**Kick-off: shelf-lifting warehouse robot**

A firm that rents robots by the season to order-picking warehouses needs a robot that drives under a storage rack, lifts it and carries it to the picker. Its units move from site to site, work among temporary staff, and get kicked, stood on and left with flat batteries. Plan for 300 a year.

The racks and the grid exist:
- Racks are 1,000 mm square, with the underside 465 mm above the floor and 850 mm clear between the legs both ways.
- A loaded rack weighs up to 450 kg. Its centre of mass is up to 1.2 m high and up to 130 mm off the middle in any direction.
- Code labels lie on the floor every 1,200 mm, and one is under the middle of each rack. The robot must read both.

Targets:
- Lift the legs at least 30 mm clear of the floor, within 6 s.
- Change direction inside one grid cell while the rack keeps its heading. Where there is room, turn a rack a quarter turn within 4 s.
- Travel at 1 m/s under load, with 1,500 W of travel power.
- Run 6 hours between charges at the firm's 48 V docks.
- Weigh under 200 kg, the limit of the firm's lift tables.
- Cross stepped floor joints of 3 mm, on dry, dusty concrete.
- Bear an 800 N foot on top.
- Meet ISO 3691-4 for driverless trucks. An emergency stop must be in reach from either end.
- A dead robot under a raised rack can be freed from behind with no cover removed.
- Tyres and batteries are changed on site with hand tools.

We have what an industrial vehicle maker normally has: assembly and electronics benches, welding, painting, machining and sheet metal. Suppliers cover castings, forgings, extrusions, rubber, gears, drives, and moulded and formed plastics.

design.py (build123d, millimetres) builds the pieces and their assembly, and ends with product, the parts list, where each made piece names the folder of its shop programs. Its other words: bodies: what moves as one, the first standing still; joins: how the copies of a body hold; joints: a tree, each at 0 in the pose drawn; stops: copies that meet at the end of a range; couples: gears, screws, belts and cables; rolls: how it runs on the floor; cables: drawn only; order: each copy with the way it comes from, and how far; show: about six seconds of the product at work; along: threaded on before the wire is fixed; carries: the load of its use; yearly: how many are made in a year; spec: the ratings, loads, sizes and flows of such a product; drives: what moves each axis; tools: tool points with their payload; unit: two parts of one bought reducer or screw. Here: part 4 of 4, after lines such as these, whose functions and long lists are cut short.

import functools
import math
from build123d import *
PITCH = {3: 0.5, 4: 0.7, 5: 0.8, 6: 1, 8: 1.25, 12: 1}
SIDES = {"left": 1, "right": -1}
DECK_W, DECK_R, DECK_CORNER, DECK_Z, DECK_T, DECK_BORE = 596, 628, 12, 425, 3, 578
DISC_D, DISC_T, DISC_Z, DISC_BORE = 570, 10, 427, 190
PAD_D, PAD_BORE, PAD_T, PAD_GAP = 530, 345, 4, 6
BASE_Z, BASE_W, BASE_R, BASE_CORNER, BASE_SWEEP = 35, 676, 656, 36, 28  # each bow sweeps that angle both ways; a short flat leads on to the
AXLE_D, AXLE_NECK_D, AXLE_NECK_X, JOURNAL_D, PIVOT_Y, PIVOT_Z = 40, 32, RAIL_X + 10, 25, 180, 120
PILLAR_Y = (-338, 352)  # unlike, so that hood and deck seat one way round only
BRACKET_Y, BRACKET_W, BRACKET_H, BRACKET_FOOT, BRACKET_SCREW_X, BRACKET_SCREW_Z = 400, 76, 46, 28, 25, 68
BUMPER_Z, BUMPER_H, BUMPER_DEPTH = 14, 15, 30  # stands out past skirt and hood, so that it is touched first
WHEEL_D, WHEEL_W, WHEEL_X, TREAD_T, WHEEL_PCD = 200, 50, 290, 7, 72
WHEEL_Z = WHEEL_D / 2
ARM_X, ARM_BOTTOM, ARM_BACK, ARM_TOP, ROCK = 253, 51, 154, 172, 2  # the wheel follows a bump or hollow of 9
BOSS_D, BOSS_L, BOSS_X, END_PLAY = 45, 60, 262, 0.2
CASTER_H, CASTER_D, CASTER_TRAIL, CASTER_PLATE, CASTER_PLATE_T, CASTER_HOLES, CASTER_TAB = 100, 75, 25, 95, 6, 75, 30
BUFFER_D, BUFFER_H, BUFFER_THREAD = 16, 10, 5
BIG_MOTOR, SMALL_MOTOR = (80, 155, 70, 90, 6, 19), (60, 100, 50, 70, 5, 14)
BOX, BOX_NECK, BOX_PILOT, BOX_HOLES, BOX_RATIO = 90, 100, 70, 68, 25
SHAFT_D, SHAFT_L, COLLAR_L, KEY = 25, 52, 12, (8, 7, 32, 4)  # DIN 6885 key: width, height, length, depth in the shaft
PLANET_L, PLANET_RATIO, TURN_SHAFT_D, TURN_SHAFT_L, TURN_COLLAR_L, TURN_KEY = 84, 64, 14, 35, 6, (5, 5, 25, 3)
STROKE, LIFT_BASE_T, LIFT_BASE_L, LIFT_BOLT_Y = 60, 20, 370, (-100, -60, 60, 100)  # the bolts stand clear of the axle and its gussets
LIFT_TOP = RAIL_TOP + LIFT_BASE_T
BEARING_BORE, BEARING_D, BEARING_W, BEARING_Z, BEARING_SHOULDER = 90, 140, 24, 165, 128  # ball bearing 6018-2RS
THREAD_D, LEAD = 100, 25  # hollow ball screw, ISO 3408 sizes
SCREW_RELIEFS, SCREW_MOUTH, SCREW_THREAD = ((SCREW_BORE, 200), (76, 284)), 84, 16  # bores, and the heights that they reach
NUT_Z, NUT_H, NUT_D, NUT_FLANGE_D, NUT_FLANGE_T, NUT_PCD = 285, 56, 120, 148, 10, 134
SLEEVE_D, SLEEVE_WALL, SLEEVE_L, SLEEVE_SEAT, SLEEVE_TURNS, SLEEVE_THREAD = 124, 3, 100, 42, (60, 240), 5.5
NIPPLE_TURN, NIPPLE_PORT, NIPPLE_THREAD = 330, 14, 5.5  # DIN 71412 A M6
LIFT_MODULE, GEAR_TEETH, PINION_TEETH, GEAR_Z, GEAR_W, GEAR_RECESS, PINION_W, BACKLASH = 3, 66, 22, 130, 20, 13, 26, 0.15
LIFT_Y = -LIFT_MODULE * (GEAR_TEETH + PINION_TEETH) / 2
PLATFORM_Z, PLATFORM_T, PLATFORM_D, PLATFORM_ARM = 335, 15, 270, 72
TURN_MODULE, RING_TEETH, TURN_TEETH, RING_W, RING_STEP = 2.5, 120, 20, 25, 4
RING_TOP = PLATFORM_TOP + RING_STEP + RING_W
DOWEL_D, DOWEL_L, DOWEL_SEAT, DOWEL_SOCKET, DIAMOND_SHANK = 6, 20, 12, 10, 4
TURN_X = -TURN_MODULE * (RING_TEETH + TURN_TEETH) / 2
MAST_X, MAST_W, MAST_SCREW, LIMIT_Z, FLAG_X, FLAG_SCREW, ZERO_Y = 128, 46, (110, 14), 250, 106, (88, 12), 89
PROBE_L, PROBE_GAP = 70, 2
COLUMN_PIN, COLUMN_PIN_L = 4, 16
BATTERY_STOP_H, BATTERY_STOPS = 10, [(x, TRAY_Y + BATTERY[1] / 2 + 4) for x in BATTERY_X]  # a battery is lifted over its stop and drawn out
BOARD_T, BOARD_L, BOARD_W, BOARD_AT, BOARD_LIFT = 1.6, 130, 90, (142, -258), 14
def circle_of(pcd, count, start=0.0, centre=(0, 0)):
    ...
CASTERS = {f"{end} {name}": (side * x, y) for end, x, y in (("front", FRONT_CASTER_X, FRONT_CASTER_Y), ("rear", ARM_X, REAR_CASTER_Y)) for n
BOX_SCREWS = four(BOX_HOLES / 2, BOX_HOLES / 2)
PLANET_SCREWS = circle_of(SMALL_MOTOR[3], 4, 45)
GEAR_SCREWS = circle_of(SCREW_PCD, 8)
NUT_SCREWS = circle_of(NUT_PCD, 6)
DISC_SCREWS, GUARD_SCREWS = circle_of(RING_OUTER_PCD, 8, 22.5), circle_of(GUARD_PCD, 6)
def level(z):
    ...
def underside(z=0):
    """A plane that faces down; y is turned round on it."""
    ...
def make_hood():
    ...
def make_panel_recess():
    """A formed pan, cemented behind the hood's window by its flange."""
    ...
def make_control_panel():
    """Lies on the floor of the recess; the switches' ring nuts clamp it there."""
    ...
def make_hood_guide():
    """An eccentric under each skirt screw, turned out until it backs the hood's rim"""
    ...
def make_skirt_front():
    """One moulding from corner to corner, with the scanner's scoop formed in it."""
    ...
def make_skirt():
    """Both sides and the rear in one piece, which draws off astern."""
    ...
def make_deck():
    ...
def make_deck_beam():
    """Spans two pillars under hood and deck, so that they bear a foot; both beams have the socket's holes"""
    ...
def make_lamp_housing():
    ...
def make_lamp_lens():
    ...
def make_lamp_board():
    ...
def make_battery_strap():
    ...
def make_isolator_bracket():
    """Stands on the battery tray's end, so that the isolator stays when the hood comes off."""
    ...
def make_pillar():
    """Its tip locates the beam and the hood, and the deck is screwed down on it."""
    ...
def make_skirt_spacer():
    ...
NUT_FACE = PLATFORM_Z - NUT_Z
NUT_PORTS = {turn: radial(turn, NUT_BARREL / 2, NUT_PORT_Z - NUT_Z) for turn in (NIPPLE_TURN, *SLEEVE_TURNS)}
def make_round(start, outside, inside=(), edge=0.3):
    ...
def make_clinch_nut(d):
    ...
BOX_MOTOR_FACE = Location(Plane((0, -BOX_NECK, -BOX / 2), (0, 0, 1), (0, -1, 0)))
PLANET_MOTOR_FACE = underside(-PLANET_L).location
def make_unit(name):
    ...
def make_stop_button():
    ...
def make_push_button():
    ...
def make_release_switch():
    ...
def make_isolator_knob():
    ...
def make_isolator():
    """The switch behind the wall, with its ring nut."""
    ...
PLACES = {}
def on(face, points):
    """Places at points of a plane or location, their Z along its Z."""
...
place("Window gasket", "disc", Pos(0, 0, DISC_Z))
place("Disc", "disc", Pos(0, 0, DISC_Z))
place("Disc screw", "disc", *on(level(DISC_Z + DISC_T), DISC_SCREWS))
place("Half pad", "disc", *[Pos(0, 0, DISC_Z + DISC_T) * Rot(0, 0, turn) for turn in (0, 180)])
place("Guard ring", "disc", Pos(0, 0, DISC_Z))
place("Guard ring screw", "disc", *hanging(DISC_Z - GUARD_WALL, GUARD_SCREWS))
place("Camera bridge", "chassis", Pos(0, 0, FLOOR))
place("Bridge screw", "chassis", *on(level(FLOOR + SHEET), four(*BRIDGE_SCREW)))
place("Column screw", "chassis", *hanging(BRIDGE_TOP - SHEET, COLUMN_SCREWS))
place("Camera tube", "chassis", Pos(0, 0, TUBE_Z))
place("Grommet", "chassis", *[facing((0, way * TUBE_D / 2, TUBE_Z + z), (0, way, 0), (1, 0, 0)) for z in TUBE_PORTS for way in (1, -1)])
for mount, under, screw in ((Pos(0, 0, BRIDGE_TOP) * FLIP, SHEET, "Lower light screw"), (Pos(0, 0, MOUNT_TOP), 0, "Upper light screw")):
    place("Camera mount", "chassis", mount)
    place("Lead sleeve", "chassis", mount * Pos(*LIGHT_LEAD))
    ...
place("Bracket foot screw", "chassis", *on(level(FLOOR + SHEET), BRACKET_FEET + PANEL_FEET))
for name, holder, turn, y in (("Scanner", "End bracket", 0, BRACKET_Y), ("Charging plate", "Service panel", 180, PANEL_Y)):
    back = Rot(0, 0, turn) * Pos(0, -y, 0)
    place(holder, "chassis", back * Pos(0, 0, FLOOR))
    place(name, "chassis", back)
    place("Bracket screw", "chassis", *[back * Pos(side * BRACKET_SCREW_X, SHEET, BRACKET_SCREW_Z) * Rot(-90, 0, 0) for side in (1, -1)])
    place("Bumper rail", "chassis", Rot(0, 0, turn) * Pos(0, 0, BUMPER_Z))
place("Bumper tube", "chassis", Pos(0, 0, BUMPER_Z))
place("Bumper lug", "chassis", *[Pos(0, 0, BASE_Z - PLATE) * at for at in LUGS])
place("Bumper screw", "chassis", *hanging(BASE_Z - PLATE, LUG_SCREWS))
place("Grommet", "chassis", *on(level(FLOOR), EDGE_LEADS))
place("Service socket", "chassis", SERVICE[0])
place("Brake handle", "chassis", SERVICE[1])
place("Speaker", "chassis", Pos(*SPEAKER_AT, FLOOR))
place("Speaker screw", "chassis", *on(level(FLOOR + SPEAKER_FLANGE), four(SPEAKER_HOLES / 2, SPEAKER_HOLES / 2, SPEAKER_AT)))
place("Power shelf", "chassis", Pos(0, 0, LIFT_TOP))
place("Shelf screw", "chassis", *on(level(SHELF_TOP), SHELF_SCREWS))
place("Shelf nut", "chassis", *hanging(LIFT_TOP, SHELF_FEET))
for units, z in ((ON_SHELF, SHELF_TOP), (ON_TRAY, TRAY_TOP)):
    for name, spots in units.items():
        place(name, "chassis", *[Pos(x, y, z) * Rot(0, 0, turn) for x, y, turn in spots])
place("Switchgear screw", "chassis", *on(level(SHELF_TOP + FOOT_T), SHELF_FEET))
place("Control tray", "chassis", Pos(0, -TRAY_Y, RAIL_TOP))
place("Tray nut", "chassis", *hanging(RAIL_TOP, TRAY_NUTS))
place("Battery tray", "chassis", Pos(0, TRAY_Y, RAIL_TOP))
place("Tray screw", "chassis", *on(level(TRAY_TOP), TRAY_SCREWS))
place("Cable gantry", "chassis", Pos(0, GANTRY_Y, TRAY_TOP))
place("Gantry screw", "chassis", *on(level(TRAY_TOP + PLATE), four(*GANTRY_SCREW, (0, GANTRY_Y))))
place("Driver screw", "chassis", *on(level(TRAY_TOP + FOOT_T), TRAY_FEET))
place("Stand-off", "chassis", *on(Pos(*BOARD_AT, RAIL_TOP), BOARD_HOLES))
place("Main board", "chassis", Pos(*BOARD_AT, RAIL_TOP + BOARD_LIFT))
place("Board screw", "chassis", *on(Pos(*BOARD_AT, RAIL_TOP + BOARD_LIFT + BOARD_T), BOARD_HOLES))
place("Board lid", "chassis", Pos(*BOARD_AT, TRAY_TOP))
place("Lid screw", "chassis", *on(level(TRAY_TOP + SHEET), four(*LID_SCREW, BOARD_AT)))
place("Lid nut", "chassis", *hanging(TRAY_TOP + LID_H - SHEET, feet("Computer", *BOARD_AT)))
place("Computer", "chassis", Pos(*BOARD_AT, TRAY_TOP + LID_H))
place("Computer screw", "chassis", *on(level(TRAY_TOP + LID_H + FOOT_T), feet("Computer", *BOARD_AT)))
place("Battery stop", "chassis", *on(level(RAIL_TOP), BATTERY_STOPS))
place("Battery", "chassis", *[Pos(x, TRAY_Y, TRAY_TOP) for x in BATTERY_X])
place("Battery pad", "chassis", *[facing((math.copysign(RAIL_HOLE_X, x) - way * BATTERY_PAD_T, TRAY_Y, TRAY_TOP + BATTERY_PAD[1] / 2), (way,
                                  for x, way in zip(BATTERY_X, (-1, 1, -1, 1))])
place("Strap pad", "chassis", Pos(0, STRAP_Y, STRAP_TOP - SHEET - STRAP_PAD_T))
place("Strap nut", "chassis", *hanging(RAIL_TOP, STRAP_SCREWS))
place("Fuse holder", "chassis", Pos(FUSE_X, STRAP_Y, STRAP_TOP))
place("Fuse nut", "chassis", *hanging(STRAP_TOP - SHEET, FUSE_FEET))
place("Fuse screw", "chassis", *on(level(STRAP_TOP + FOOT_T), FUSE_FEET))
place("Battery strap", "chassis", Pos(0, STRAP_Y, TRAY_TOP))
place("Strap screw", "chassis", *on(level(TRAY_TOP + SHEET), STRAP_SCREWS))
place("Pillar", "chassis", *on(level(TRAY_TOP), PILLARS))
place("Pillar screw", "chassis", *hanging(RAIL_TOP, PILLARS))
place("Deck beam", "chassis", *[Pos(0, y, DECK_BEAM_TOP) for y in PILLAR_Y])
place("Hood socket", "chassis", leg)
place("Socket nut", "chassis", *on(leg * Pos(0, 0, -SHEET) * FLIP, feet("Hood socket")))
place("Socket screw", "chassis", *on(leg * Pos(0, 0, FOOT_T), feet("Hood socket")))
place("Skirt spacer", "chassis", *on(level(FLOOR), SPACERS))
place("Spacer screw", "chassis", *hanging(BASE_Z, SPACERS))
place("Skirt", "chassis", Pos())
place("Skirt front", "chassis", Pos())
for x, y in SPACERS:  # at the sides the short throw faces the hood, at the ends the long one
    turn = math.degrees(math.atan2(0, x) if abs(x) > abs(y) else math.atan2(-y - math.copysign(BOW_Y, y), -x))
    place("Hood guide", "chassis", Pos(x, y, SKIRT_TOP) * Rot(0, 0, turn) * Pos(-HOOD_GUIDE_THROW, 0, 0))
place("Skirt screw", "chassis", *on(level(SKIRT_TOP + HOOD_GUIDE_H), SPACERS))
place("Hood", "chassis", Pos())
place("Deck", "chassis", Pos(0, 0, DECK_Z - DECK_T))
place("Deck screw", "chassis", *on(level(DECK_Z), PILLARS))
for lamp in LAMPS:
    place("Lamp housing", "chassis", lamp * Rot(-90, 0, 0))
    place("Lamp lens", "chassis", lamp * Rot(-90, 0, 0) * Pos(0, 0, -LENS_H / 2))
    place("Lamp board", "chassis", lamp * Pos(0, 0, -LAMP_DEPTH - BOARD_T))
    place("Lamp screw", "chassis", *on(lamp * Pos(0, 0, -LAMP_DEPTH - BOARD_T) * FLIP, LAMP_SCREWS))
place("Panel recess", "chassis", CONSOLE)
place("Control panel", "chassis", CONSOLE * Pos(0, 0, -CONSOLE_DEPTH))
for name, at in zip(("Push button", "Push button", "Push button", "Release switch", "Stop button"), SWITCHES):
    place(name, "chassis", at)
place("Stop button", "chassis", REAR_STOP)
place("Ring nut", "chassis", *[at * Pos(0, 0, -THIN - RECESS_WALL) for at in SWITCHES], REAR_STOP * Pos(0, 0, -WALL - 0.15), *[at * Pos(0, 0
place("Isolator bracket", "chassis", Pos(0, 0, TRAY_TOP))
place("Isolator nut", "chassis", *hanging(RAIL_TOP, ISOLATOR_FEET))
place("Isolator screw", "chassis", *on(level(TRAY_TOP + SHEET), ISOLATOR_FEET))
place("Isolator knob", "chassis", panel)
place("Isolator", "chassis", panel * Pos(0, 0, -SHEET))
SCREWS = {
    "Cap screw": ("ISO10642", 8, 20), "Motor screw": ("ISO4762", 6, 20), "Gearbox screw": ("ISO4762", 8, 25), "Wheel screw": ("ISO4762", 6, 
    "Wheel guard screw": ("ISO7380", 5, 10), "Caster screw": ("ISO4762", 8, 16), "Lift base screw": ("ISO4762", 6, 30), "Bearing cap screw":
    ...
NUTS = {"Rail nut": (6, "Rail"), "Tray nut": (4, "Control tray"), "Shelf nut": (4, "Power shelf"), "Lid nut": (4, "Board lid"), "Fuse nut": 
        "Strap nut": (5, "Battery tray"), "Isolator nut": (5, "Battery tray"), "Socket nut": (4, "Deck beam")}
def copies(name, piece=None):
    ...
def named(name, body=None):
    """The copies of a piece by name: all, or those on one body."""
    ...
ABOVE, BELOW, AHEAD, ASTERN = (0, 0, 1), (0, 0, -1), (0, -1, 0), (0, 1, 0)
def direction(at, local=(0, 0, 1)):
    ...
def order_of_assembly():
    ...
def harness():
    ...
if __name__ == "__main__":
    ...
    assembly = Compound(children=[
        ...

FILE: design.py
        *copies("Fuse nut", make_clinch_nut(4)),  # Fuse nut
        *copies("Fuse screw"),  # Fuse screw
        *copies("Battery strap", make_battery_strap()),  # Battery strap
        *copies("Strap screw"),  # Strap screw
        *copies("Pillar", make_pillar()),  # Pillar
        *copies("Pillar screw"),  # Pillar screw
        *copies("Deck beam", make_deck_beam()),  # Deck beam
        *copies("Hood socket", make_unit("Hood socket")),  # Hood socket
        *copies("Socket nut", make_clinch_nut(4)),  # Socket nut
        *copies("Socket screw"),  # Socket screw
        *copies("Skirt spacer", make_skirt_spacer()),  # Skirt spacer
        *copies("Spacer screw"),  # Spacer screw
        *copies("Skirt", make_skirt()),  # Skirt
        *copies("Skirt front", make_skirt_front()),  # Skirt front
        *copies("Hood guide", make_hood_guide()),  # Hood guide
        *copies("Skirt screw"),  # Skirt screw
        *copies("Hood", make_hood()),  # Hood
        *copies("Deck", make_deck()),  # Deck
        *copies("Deck screw"),  # Deck screw
        *copies("Lamp housing", make_lamp_housing()),  # Lamp housing
        *copies("Lamp lens", make_lamp_lens()),  # Lamp lens
        *copies("Lamp board", make_lamp_board()),  # Lamp board
        *copies("Lamp screw"),  # Lamp screw
        *copies("Panel recess", make_panel_recess()),  # Panel recess
        *copies("Control panel", make_control_panel()),  # Control panel
        *copies("Stop button", make_stop_button()),  # Stop button
        *copies("Push button", make_push_button()),  # Push button
        *copies("Release switch", make_release_switch()),  # Release switch
        *copies("Ring nut", make_round(-8, [(30, 0)], [(22, 0)])),  # Ring nut
        *copies("Isolator bracket", make_isolator_bracket()),  # Isolator bracket
        *copies("Isolator nut", make_clinch_nut(5)),  # Isolator nut
        *copies("Isolator screw"),  # Isolator screw
        *copies("Isolator knob", make_isolator_knob()),  # Isolator knob
        *copies("Isolator", make_isolator()),  # Isolator
    ])

YELLOW, BLUE, BLACK, FRAME, ZINC, ALU = "#f2a50f paint", "#6b8cf0 paint", "black paint", "dark grey paint", "zinc steel", "aluminium"
STEEL, FRAME_STEEL, ALLOY, BENT_ALLOY = "mild steel S235", "structural steel S355", "aluminium 6061-T6", "aluminium 5052-H32"
MADE = {
    "Hood": ("ABS", YELLOW), "Skirt": ("ABS", YELLOW), "Skirt front": ("ABS", YELLOW), "Deck": (ALLOY, BLUE), "Deck beam": (BENT_ALLOY, ALU),
    "Panel recess": ("ABS", "black plastic"), "Control panel": (BENT_ALLOY, "#a6a6a2 paint"),
    "Lamp housing": ("ABS", "black plastic"), "Lamp lens": ("acrylic", "#7cf08a plastic"), "Lamp board": ("FR4", "green plastic"),
    "Disc": (ALLOY, BLACK), "Half pad": ("rubber NBR", "#55565a rubber"), "Window": ("PC", "#a8dcc0 clear"), "Window gasket": ("foam", "black foam"),
    "Guard ring": ("ABS", "black plastic"), "Carrier": (ALLOY, ALU),
    "Base plate": (FRAME_STEEL, FRAME), "Rail": (FRAME_STEEL, FRAME), "Cross member": (FRAME_STEEL, FRAME), "Axle": (FRAME_STEEL, FRAME),
    "Stop bar": (FRAME_STEEL, FRAME), "Bumper rail": (STEEL, BLACK), "Bumper lug": (STEEL, BLACK),
    "Battery tray": (STEEL, ZINC), "Control tray": (BENT_ALLOY, ALU), "Battery strap": (STEEL, ZINC), "Battery pad": ("foam", "black foam"), "Board lid": (STEEL, ZINC), "Main board": ("FR4", "green plastic"),
    "Strap pad": ("foam", "black foam"), "Power shelf": (BENT_ALLOY, ALU), "Cable gantry": (BENT_ALLOY, ALU), "Isolator bracket": (BENT_ALLOY, ALU), "Hood guide": ("acetal (POM)", "black plastic"),
    "Pillar": (ALLOY, ALU), "Skirt spacer": (ALLOY, ALU), "End bracket": (STEEL, ZINC), "Service panel": (STEEL, ZINC),
    "Rocker arm": (FRAME_STEEL, FRAME), "Pivot boss": (FRAME_STEEL, FRAME), "Caster pad": (FRAME_STEEL, FRAME),
    "End cap": ("free-cutting steel 11SMnPb30", ZINC), "Pinion cap": ("free-cutting steel 11SMnPb30", ZINC),
    "Hub": ("alloy steel 42CrMo4", "blackened steel"), "Wheel": (ALLOY, ALU), "Tread": ("TPU", "#c8641e rubber"), "Wheel guard": (STEEL, ZINC),
    "Lift base": (ALLOY, ALU), "Bearing cap": (ALLOY, ALU),
    "Lift gear": ("steel C45", "blackened steel"), "Lift pinion": ("steel C45", "blackened steel"), "Turn pinion": ("steel C45", "blackened steel"),
    "Post": ("hardened shaft steel", "steel"), "Post foot": (ALLOY, ALU), "Guide bush": (ALLOY, ALU), "Dust sleeve": (ALLOY, ALU), "Centring ring": ("acetal (POM)", "black plastic"),
    "Platform": (ALLOY, ALU), "Switch mast": (STEEL, ZINC), "Switch flag": (STEEL, ZINC),
    "Camera bridge": (STEEL, ZINC), "Camera mount": (ALLOY, "black anodised aluminium"), "Camera tube": (ALLOY, ALU), "Light ring": ("FR4", "green plastic"),
    "Gusset": (FRAME_STEEL, FRAME),
}


def bought(name, finish, material, grams, *threads):
    return {"bought": name, "finish": finish, "material": material, "grams": grams} | ({"threads": [t for some in threads for t in some]} if threads else {})


def threads(face, points, d, depth, male=False, pitch=None):
    """Threads of a bought part that run depth down from points of a face."""
    return [{"male": male, "d": d, "pitch": pitch or PITCH[d], "from": [round(v, 3) for v in at.position], "to": [round(v, 3) for v in (at * Pos(0, 0, -depth)).position]}
            for at in on(face, points)]


CENTRE = [(0, 0)]
MOTOR = "brushless servo motor, 80 flange, 48 V 750 W, 2.4 N m, 3000 rpm, with 24 V spring brake of 1.3 N m, its hand release and release contact, and multi-turn absolute encoder"
TURN_MOTOR = "brushless servo motor, 60 flange, 48 V 200 W, 0.64 N m, 3000 rpm, with 24 V spring brake of 0.4 N m and multi-turn absolute encoder"
GEARBOX = "right-angle planetary gearbox 25:1, size 90, 46 N m rated, 92 peak, sealed output bearings for 3.2 kN"
PLANET = "planetary gearbox 64:1, size 60, 18 N m rated, 36 in an emergency stop"
SLEWING = "sealed four-point slewing ring bearing 206 x 305 x 29, hardened races and teeth, module 2.5, 120 teeth"
BALL_SCREW = "hollow ball screw 100 x 25 for lifting vehicles, hardened, with flanged nut and wipers, 30 kN dynamic"
CASTER = "twin-wheel swivel castor 75 mm, polyurethane, 300 kg, plate 95 x 95, holes 75 x 75 for M8"
BACK_TAPS = threads(Plane((0, 0, BRACKET_SCREW_Z), (1, 0, 0), (0, 1, 0)), [(BRACKET_SCREW_X, 0), (-BRACKET_SCREW_X, 0)], 5, 12)
BARREL, RING_NUT = threads(level(-1), CENTRE, 22, 15, True, 1.5), threads(Plane.XY, CENTRE, 22, 16, False, 1.5)
FINE_TAPS = {"Platform": {"threads": threads(level(PLATFORM_T), [(0, ZERO_Y)], 12, PLATFORM_T)}}
BOUGHT = {
    "Servo motor": bought(MOTOR, BLACK, "aluminium", 2500), "Servo rotor": bought(MOTOR, "steel", "steel", 700),
    "Gearbox": bought(GEARBOX, ALU, "aluminium", 2600, threads(Plane.XY, BOX_SCREWS, 8, 18), threads(BOX_MOTOR_FACE, circle_of(BIG_MOTOR[3], 4, 45), 6, 14)),
    "Gearbox input": bought(GEARBOX, "steel", "steel", 300), "Gearbox output": bought(GEARBOX, "steel", "steel", 900, threads(level(SHAFT_L), CENTRE, 8, 20)),
    "Turn motor": bought(TURN_MOTOR, BLACK, "aluminium", 1100), "Turn rotor": bought(TURN_MOTOR, "steel", "steel", 250),
    "Turn gearbox": bought(PLANET, ALU, "aluminium", 750, threads(Plane.XY, PLANET_SCREWS, 5, 14), threads(PLANET_MOTOR_FACE, PLANET_SCREWS, 5, 14)),
    "Turn gearbox input": bought(PLANET, "steel", "steel", 100), "Turn gearbox output": bought(PLANET, "steel", "steel", 300, threads(level(TURN_SHAFT_L), CENTRE, 5, 12.5)),
    "Key": bought("parallel key DIN 6885 A 8x7x32", "steel", "steel", 13), "Turn key": bought("parallel key DIN 6885 A 5x5x25", "steel", "steel", 5),
    "Bearing outer ring": bought("ball bearing 6018-2RS 90x140x24", "steel", "steel", 700), "Bearing inner ring": bought("ball bearing 6018-2RS 90x140x24", "steel", "steel", 480),
    "Inner race": bought(SLEWING, "steel", "steel", 2700), "Geared race": bought(SLEWING, "blackened steel", "steel", 4100, threads(level(RING_STEP + RING_W), DISC_SCREWS, 8, RING_W)),
    "Lift screw": bought(BALL_SCREW, "steel", "steel", 3900, threads(underside(), GEAR_SCREWS, 5, SCREW_THREAD)),
    "Lift nut": bought(BALL_SCREW, "steel", "steel", 1950, threads(level(NUT_FACE), NUT_SCREWS, 6, NUT_FLANGE_T), threads(NUT_PORTS[NIPPLE_TURN], CENTRE, 6, NIPPLE_THREAD + 1.5),
                       *[threads(NUT_PORTS[turn], CENTRE, 4, SLEEVE_THREAD) for turn in SLEEVE_TURNS]),
    "Diamond pin": bought(f"diamond locating pin {DOWEL_D}, hardened, with shoulder and press-in shank {DIAMOND_SHANK}", "steel", "steel", 2),
    "Caster plate": bought(CASTER, ZINC, "steel", 520), "Caster fork": bought(CASTER, ZINC, "steel", 300),
    "Caster wheels": bought(CASTER, "#c8641e rubber", "polyurethane", 380),
    "Bush": bought("oil-filled sintered bronze flanged bush ISO 2795 25 x 32 x 27", "bronze", "sintered bronze", 67),
    "Grease nipple": bought("grease nipple DIN 71412 A M6", ZINC, "steel", 3, threads(Plane.XY, CENTRE, 6, NIPPLE_THREAD, True)),
    "Buffer": bought("rubber buffer 16 x 10, tapped M4", "black rubber", "rubber NR", 6, threads(underside(), CENTRE, 4, BUFFER_THREAD)),
    "Proximity switch": bought("inductive proximity switch M12x1, 24 V PNP, 4 mm range", "nickel", "brass", 35, threads(Plane.XY, CENTRE, 12, PROBE_L, True)),
    "Lock nut": {"bought": "ISO4035 M12x1"}, "Dowel": {"bought": f"ISO2338 {DOWEL_D}x{DOWEL_L}"}, "Stand-off": {"bought": f"STANDOFF M3x{BOARD_LIFT}"},
    "Column pin": {"bought": f"ISO2338 {COLUMN_PIN}x{COLUMN_PIN_L}"}, "Battery stop": {"bought": f"STANDOFF M5x{BATTERY_STOP_H}"},
    "Light spacer": bought("nylon spacer 6 x 3.2 x 5", "white plastic", "PA6", 0.1),
    "Camera": bought("USB code camera 5 V 1 W, 30 mm barrel with a flat, global shutter, 2.1 mm lens", BLACK, "aluminium", 40),
    "Scanner": bought("safety laser scanner 24 V 4 W, 180 degrees, 4 m, PL d, two OSSD outputs with automatic restart, two warning outputs, eight field sets chosen by three input pairs", "#1c1214 plastic", "PC", 400, BACK_TAPS),
    "Charging plate": bought("AGV charging contact plate, two poles, 60 V 30 A", "black plastic", "PBT-GF30", 350, BACK_TAPS),
    "Bumper tube": bought("self-adhesive electric safety edge 15 x 30, 24 V, ISO 13856-2, made to length in two zones, each with 8k2 end resistor and two-core lead", "black rubber", "rubber NBR", 900),
    "Service socket": bought("four-pole panel socket 22 mm, 60 V 30 A, keyed and touch-proof, with screw cap", "black plastic", "PA6 V0", 45, BARREL),
    "Brake handle": bought("twist-lock T-handle 22 mm with two pull cables", "red plastic", "PA6", 220, BARREL),
    "Speaker": bought("loudspeaker 66 mm 8 ohm 3 W", "black plastic", "steel", 110),
    "Battery": bought("sealed lead-acid battery 12 V 28 Ah, 166 x 125 x 175", "#3a3c40 plastic", "ABS", 9000),
    "Servo driver": bought("servo driver 48 V, 25 A rated, 60 A peak, 24 V logic supply, CAN, ramped safe stop, safe torque off, 24 V brake output with release input", "#23467a paint", "aluminium", 450),
    "Safety relay": bought("programmable two-channel safety relay 24 V, PL d, with OSSD and two 8k2 edge inputs, speed monitoring, field-set outputs and delayed outputs", "yellow plastic", "PC V0", 200),
    "Radio": bought("WLAN client 24 V 5 W with two antennas", "dark grey plastic", "ABS V0", 220),
    "Computer": bought("fanless embedded computer 24 V 10 W, USB, Ethernet, CAN, audio", ALU, "aluminium", 400),
    "Converter": bought("DC-DC converter 48 V to 24 V 150 W, fused, with an auxiliary 24 V input behind OR-ing diodes", ALU, "aluminium", 450),
    "Contactor": bought("DC contactor 48 V 100 A with precharge resistor, coil 24 V with suppressor", "black plastic", "PBT-GF30 V0", 420),
    "Fuse holder": bought("fuse holder with ANL fuse 80 A 80 V", "black plastic", "PBT-GF30 V0", 120),
    "Distribution block": bought("two-pole distribution block 100 A with feed-through and four ways for 58 V blade fuses", "grey plastic", "PA6 V0", 160),
    "Charge diode": bought("ideal-diode module 60 V 40 A", "black plastic", "PBT-GF30 V0", 70),
    "Battery guard": bought("low-voltage disconnect 48 V 10 A, off under 44 V, on over 50 V, 1 mA when off", "grey plastic", "ABS V0", 60),
    "Stop button": bought("latching emergency stop switch 22 mm, mushroom 40, two break contacts 24 V 3 A", "#c8182c plastic", "PA6", 55, BARREL),
    "Push button": bought("push button switch 22 mm, 24 V 3 A", "black plastic", "PA6", 30, BARREL),
    "Release switch": bought("key switch 22 mm, spring return, 24 V 3 A", "black plastic", "PA6", 60, BARREL),
    "Hood socket": bought("junction box 24 V with four keyed sockets", "black plastic", "PA6 V0", 50),
    "Ring nut": bought("knurled ring nut M22x1.5", "black plastic", "PA6", 4, threads(Plane.XY, CENTRE, 22, 8, False, 1.5)),
    "Grommet": bought("push-in grommet 12 x 10", "black rubber", "rubber NBR", 0.4), "Lead sleeve": bought("silicone sleeving 6.7 x 4.5", "white rubber", "silicone", 0.7),
    "Isolator knob": bought("knob of a battery isolator, 22 mm", "red plastic", "PA6", 30, BARREL),
    "Isolator": bought("battery isolator switch 48 V 100 A with ring nut", "black plastic", "PBT-GF30 V0", 190, RING_NUT),
}


def hinge(name, parent, at, axis, **more):
    return {"name": name, "type": "hinge", "on": parent, "moves": name, "at": list(at), "axis": list(axis)} | more


def swing(degrees):
    """Nothing holds the rockers: the floor under their wheels sets them."""
    return {"range": [-degrees, degrees], "holds_by": "load"}


def motor_hinge(name, parent, motor):
    return hinge(name, parent, [round(v, 3) for v in motor.position], direction(motor))


def geared(rotor, output, ratio, box, k=1):
    return {"follows": rotor, "drive": output, "ratio": ratio, "between": [f"{box} input-{k}", f"{box} output-{k}"], "unit": True}


def joined(how, firsts, seconds):
    """Each of the first copies to one of the second ones, which share them evenly."""
    return [[a, seconds[k * len(seconds) // len(firsts)], how] for k, a in enumerate(firsts)]


BLACK_SCREWS = ("Disc screw", "Cap screw", "Set screw", "Upper light screw", "Lower light screw")
ACROSS = (1, 0, 0)
PAYLOAD = 450

product = {
    "name": "Shelf-lifting warehouse robot",
    "yearly": 300,
    "pieces": {name: {"folder": name.lower().replace(" ", "_"), "material": material, "finish": finish} | FINE_TAPS.get(name, {}) for name, (material, finish) in MADE.items()}
    | BOUGHT | {name: {"bought": f"CLINCH M{d}"} for name, (d, _) in NUTS.items()}
    | {name: {"bought": f"{standard} {'' if standard == 'TAPPING' else 'M'}{d}x{length}", "finish": "blackened steel" if name in BLACK_SCREWS else ZINC} for name, (standard, d, length) in SCREWS.items()},

    "bodies": {body: [copy for name in PLACES for copy in named(name, body)] for body in dict.fromkeys(body for spots in PLACES.values() for body, _ in spots)},
    # Machine screws go in with medium threadlocker, except where they pass through plastic; it is not listed as a join
    "joins": [
        # MAG fillet welds, leg 4. The tabs only locate a rail: it is welded to the base plate all along its outer side
        *joined("weld", named("Rail"), named("Base plate")),
        *[[copy, rail, "weld"] for copy in ("Cross member-1", "Axle-1", "Stop bar-1") for rail in named("Rail")],
        [*named("Bumper rail"), "weld"],
        *joined("weld", named("Bumper lug"), named("Bumper rail")),
        *joined("weld", named("Pivot boss"), named("Rocker arm")),
        *joined("weld", named("Caster pad"), ["Cross member-1", "Cross member-1", *named("Rocker arm")]),
        # Gussets: fillets to web, flange and base plate, a flare weld from below to axle or cross member, whose own beads stop short of them
        *joined("weld", named("Gusset"), named("Rail")),
        *joined("weld", named("Gusset"), named("Base plate")),
        *joined("weld", named("Gusset"), ["Cross member-1", "Axle-1", "Axle-1"] * len(SIDES)),
        *joined("press", named("Bush"), named("Pivot boss") + named("Guide bush")),
        *joined("press", named("Column pin"), named("Camera mount")),
        ["Centring ring-1", "Lift screw-1", "press"],
        *joined("press", ["Dowel-1", "Diamond pin-1"], named("Platform")),
        ["Bearing inner ring-1", "Lift screw-1", "press"],
        # Nuts and stand-offs are clinched: the sheet flows into their groove
        *[join for name, (_, sheet) in NUTS.items() for join in joined("press", named(name), named(sheet) if sheet == "Rail" else named(sheet)[:1])],
        *joined("press", named("Stand-off"), named("Control tray")),
        *joined("press", named("Battery stop"), named("Battery tray")),
        # Rubber in its holes
        *joined("press", named("Grommet"), ["Camera tube-1", "Camera tube-1", "Base plate-1"]),
        *joined("press", named("Lead sleeve"), named("Camera mount")),
        # The rim is blasted and primed first; the tread is injected round it, which the order calls poured
        *joined("overmould", named("Tread"), named("Wheel")),
        # Solvent cement, on bare plastic
        ["Panel recess-1", "Hood-1", "glue"],
        *joined("glue", named("Lamp housing"), named("Hood")),
        *joined("glue", named("Lamp lens"), named("Lamp housing")),
        # Self-adhesive backs
        *joined("glue", named("Battery pad"), named("Battery")),
        ["Strap pad-1", "Battery strap-1", "glue"],
        *joined("glue", named("Half pad"), named("Disc")),
        *[["Bumper tube-1", rail, "glue"] for rail in named("Bumper rail")],
    ],
    "joints": [
        *[joint for name, side in SIDES.items() for joint in (
            hinge(f"{name} rocker", "chassis", (side * BOSS_X, PIVOT_Y, PIVOT_Z), ACROSS, **swing(ROCK)),
            hinge(f"{name} wheel", f"{name} rocker", (side * WHEEL_X, 0, WHEEL_Z), ACROSS),
            motor_hinge(f"{name} rotor", f"{name} rocker", MOTORS[name]))],
        *[joint for name, (x, y) in CASTERS.items() for joint in (
            hinge(f"{name} fork", CASTER_ON[name], (x, y, CASTER_H - 15), ABOVE),
            hinge(f"{name} roller", f"{name} fork", (x, y + CASTER_TRAIL, CASTER_D / 2), ACROSS))],
        {"name": "lift", "type": "slide", "on": "chassis", "moves": "platform", "at": [0, 0, PLATFORM_Z], "axis": list(ABOVE), "range": [0, STROKE]},
        hinge("lift screw", "chassis", (0, 0, BEARING_Z + BEARING_W / 2), ABOVE),
        hinge("lift pinion", "chassis", (0, LIFT_Y, LIFT_TOP), ABOVE),
        motor_hinge("lift rotor", "chassis", MOTORS["lift"]),
        hinge("disc", "platform", (0, 0, RING_TOP - RING_W / 2), ABOVE),
        hinge("turn pinion", "platform", (TURN_X, 0, PLATFORM_Z), ABOVE),
        motor_hinge("turn rotor", "platform", MOTORS["turn"]),
    ],
    "stops": [
        {"joint": "lift", "at": 0, "between": [named("Bush", "platform")[1], "Post foot-1"]},
        {"joint": "lift", "at": STROKE, "between": ["Platform-1", named("End cap", "chassis")[-1]]},
        *[{"joint": f"{name} rocker", "at": at, "between": [f"Rocker arm-{k}", stop]} for k, name in enumerate(SIDES, 1) for at, stop in ((ROCK, f"Buffer-{k}"), (-ROCK, "Stop bar-1"))],
    ],
    "couples": [
        geared("left rotor", "left wheel", BOX_RATIO, "Gearbox", 1),
        geared("right rotor", "right wheel", -BOX_RATIO, "Gearbox", 2),
        {"follows": "lift screw", "drive": "lift", "ratio": -360 / LEAD, "between": ["Lift screw-1", "Lift nut-1"], "unit": True},
        {"follows": "lift pinion", "drive": "lift screw", "ratio": -GEAR_TEETH / PINION_TEETH, "between": ["Lift pinion-1", "Lift gear-1"]},
        geared("lift rotor", "lift pinion", -BOX_RATIO, "Gearbox", 3),
        {"follows": "turn pinion", "drive": "disc", "ratio": -RING_TEETH / TURN_TEETH, "between": ["Turn pinion-1", "Geared race-1"]},
        geared("turn rotor", "turn pinion", PLANET_RATIO, "Turn gearbox"),
    ],
    # Wheels: the gearbox's rating, 1 m/s at 2,400 rpm. Lift: 15 mm/s at 2,700 rpm; 6.5 kN take 29 N m at the ball screw and 10 at the gearbox, and the driver limits them.
    # Turn: 18 N m x 6 at most; its brake gives 150 N m at the disc, and stops a full rack within 10 degrees
    "drives": [
        *[{"joint": f"{name} wheel", "by": [f"Servo motor-{k}", f"Servo rotor-{k}"], "rated": 46, "peak": 90, "speed": 573, "brake": True} for k, name in enumerate(SIDES, 1)],
        {"joint": "lift", "by": ["Servo motor-3", "Servo rotor-3"], "rated": 6500, "peak": 9000, "speed": 15, "brake": True},
        {"joint": "disc", "by": ["Turn motor-1", "Turn rotor-1"], "rated": 60, "peak": 100, "speed": 45, "brake": True},
    ],
    "tools": [{"on": "Disc-1", "at": [0, 0, DISC_Z + DISC_T + PAD_T], "payload_kg": PAYLOAD}],
    "rolls": {"along": list(AHEAD), "wheels": [["left wheel", "Tread-1"], ["right wheel", "Tread-2"], *[[f"{name} roller", f"Caster wheels-{k}"] for k, name in enumerate(CASTERS, 1)]]},
    "carries": [{"on": named("Half pad"), "newtons": round(PAYLOAD * 9.81)}],
    # Rails. 48 V: four batteries in series, 80 A fuse at the plus post, isolator, first distribution block, on 10 mm2. Its fused ways serve the battery guard and behind it the converter (7.5 A),
    # the service socket (30 A, 4 mm2) and the charge diode (40 A); both poles of the charging plate have 10 mm2 of their own, for 30 A.
    # The diode keeps the plate dead off the dock, and needs no supply to take a charge, so a flat robot charges when it is pushed on.
    # The board reads the pack's voltage and asks for the dock at 47 V. At 44 V the guard cuts the converter, and with it the contactor; a charge switches it on again.
    # The contactor switches the second block: a 30 A way and 4 mm2 for each driver, 37 A peak.
    # 24 V, 6 A: the converter, which a stop leaves on; 1.3 A pass the main board's fuse, and a chain of its own takes 2.5 A to the drivers' logic, the encoders and the brakes.
    # 5 V 0.5 A and 3.3 V are made on the board; the cameras take 5 V from USB.
    # Drivers 1 to 4 feed the left wheel, lift, turn and right wheel motors, each by a power cable, which also carries the brake's pair, and an encoder cable. The encoders are absolute, so no stop loses a position.
    # One control cable runs through all drivers: CAN from the main board; ramped stop, safe torque off and brake release from the safety relay; the wheels' speed and the brakes' release contacts back to it.
    # Protective stop: the scanner's OSSD pair makes the relay ramp the drives down at 1 m/s2 and watch the standstill. The contactor stays in, and 2 s after the field is clear the robot goes on by itself.
    # Field sets: the relay chooses them through the scanner's cable, from the wheels' speed and the board's two field lines. Empty: 780 wide. Laden, or with both lines dead: 1,100 wide, notched round the rack's front legs.
    # Both reach 850 ahead at 1 m/s and 350 at 0.3 m/s. Rack entry: 780 by 200, which passes between the legs, and only up to 0.3 m/s. Turning on the spot: the circle that robot or rack sweeps, less the legs.
    # Emergency stop: each stop button, and each zone of the bumper when it is pressed or its 8k2 loop is cut, gives the same ramp; then torque and contactor go off, all four brakes close, and a reset is needed.
    # If the supply fails, a wheel's brake gives 33 N m, and its laden tyre grips 48. Astern the relay allows only the creep of 0.1 m/s onto the dock, with the speaker sounding.
    # Control panel: one cable runs through its five switches to the hood's socket. From there start and pause go to the main board; reset, key switch and both stop buttons, in series, go to the safety relay.
    # Rescue: the key switch frees the wheels' brakes while the torque is off. With no power at all the T-handle astern pulls them open, and their contacts bar a start.
    # The service socket takes a charger or a trolley pack: two poles feed 48 V past fuse and isolator, two feed 24 V past the converter, so that the lift can set the rack down.
    # Main board inputs: lower limit, upper limit, disc zero, start, pause, the scanner's warning fields, the relay's state, the pack's voltage, and its own gyro. Outputs: two lamps, two light rings, two field lines.
    # The limit switches trip about 8 mm before the stops; the lift creeps on from there by its encoder.
    # The computer takes 24 V and CAN from the board, and serves both cameras, the speaker, and the radio with power over Ethernet. There is no fan.
    # Cores, plugs, lugs, ties and clips are not drawn
    "cables": harness(),
    "order": order_of_assembly(),
    "show": [{"light": True, "seconds": 0.4}, {"move": {"roll": 400}, "seconds": 1.2}, {"move": {"lift": STROKE}, "seconds": 1.4}, {"move": {"disc": 180}, "seconds": 1.6},
             {"move": {"roll": 800}, "seconds": 1.2}, {"move": {"lift": 0}, "seconds": 1.2}],
    "spec": {"size": [BASE_W + 2 * BUMPER_DEPTH, None, DISC_Z + DISC_T + PAD_T], "grams": 150000, "volts": 48, "watts": 1500, "run_hours": 6,
             "loads": [*[{"joint": f"{name} wheel", "newton_metres": 46} for name in SIDES], {"on": "Deck-1", "newtons": 800, "way": list(BELOW), "at": [0, PILLAR_Y[0], DECK_Z]}]},
}
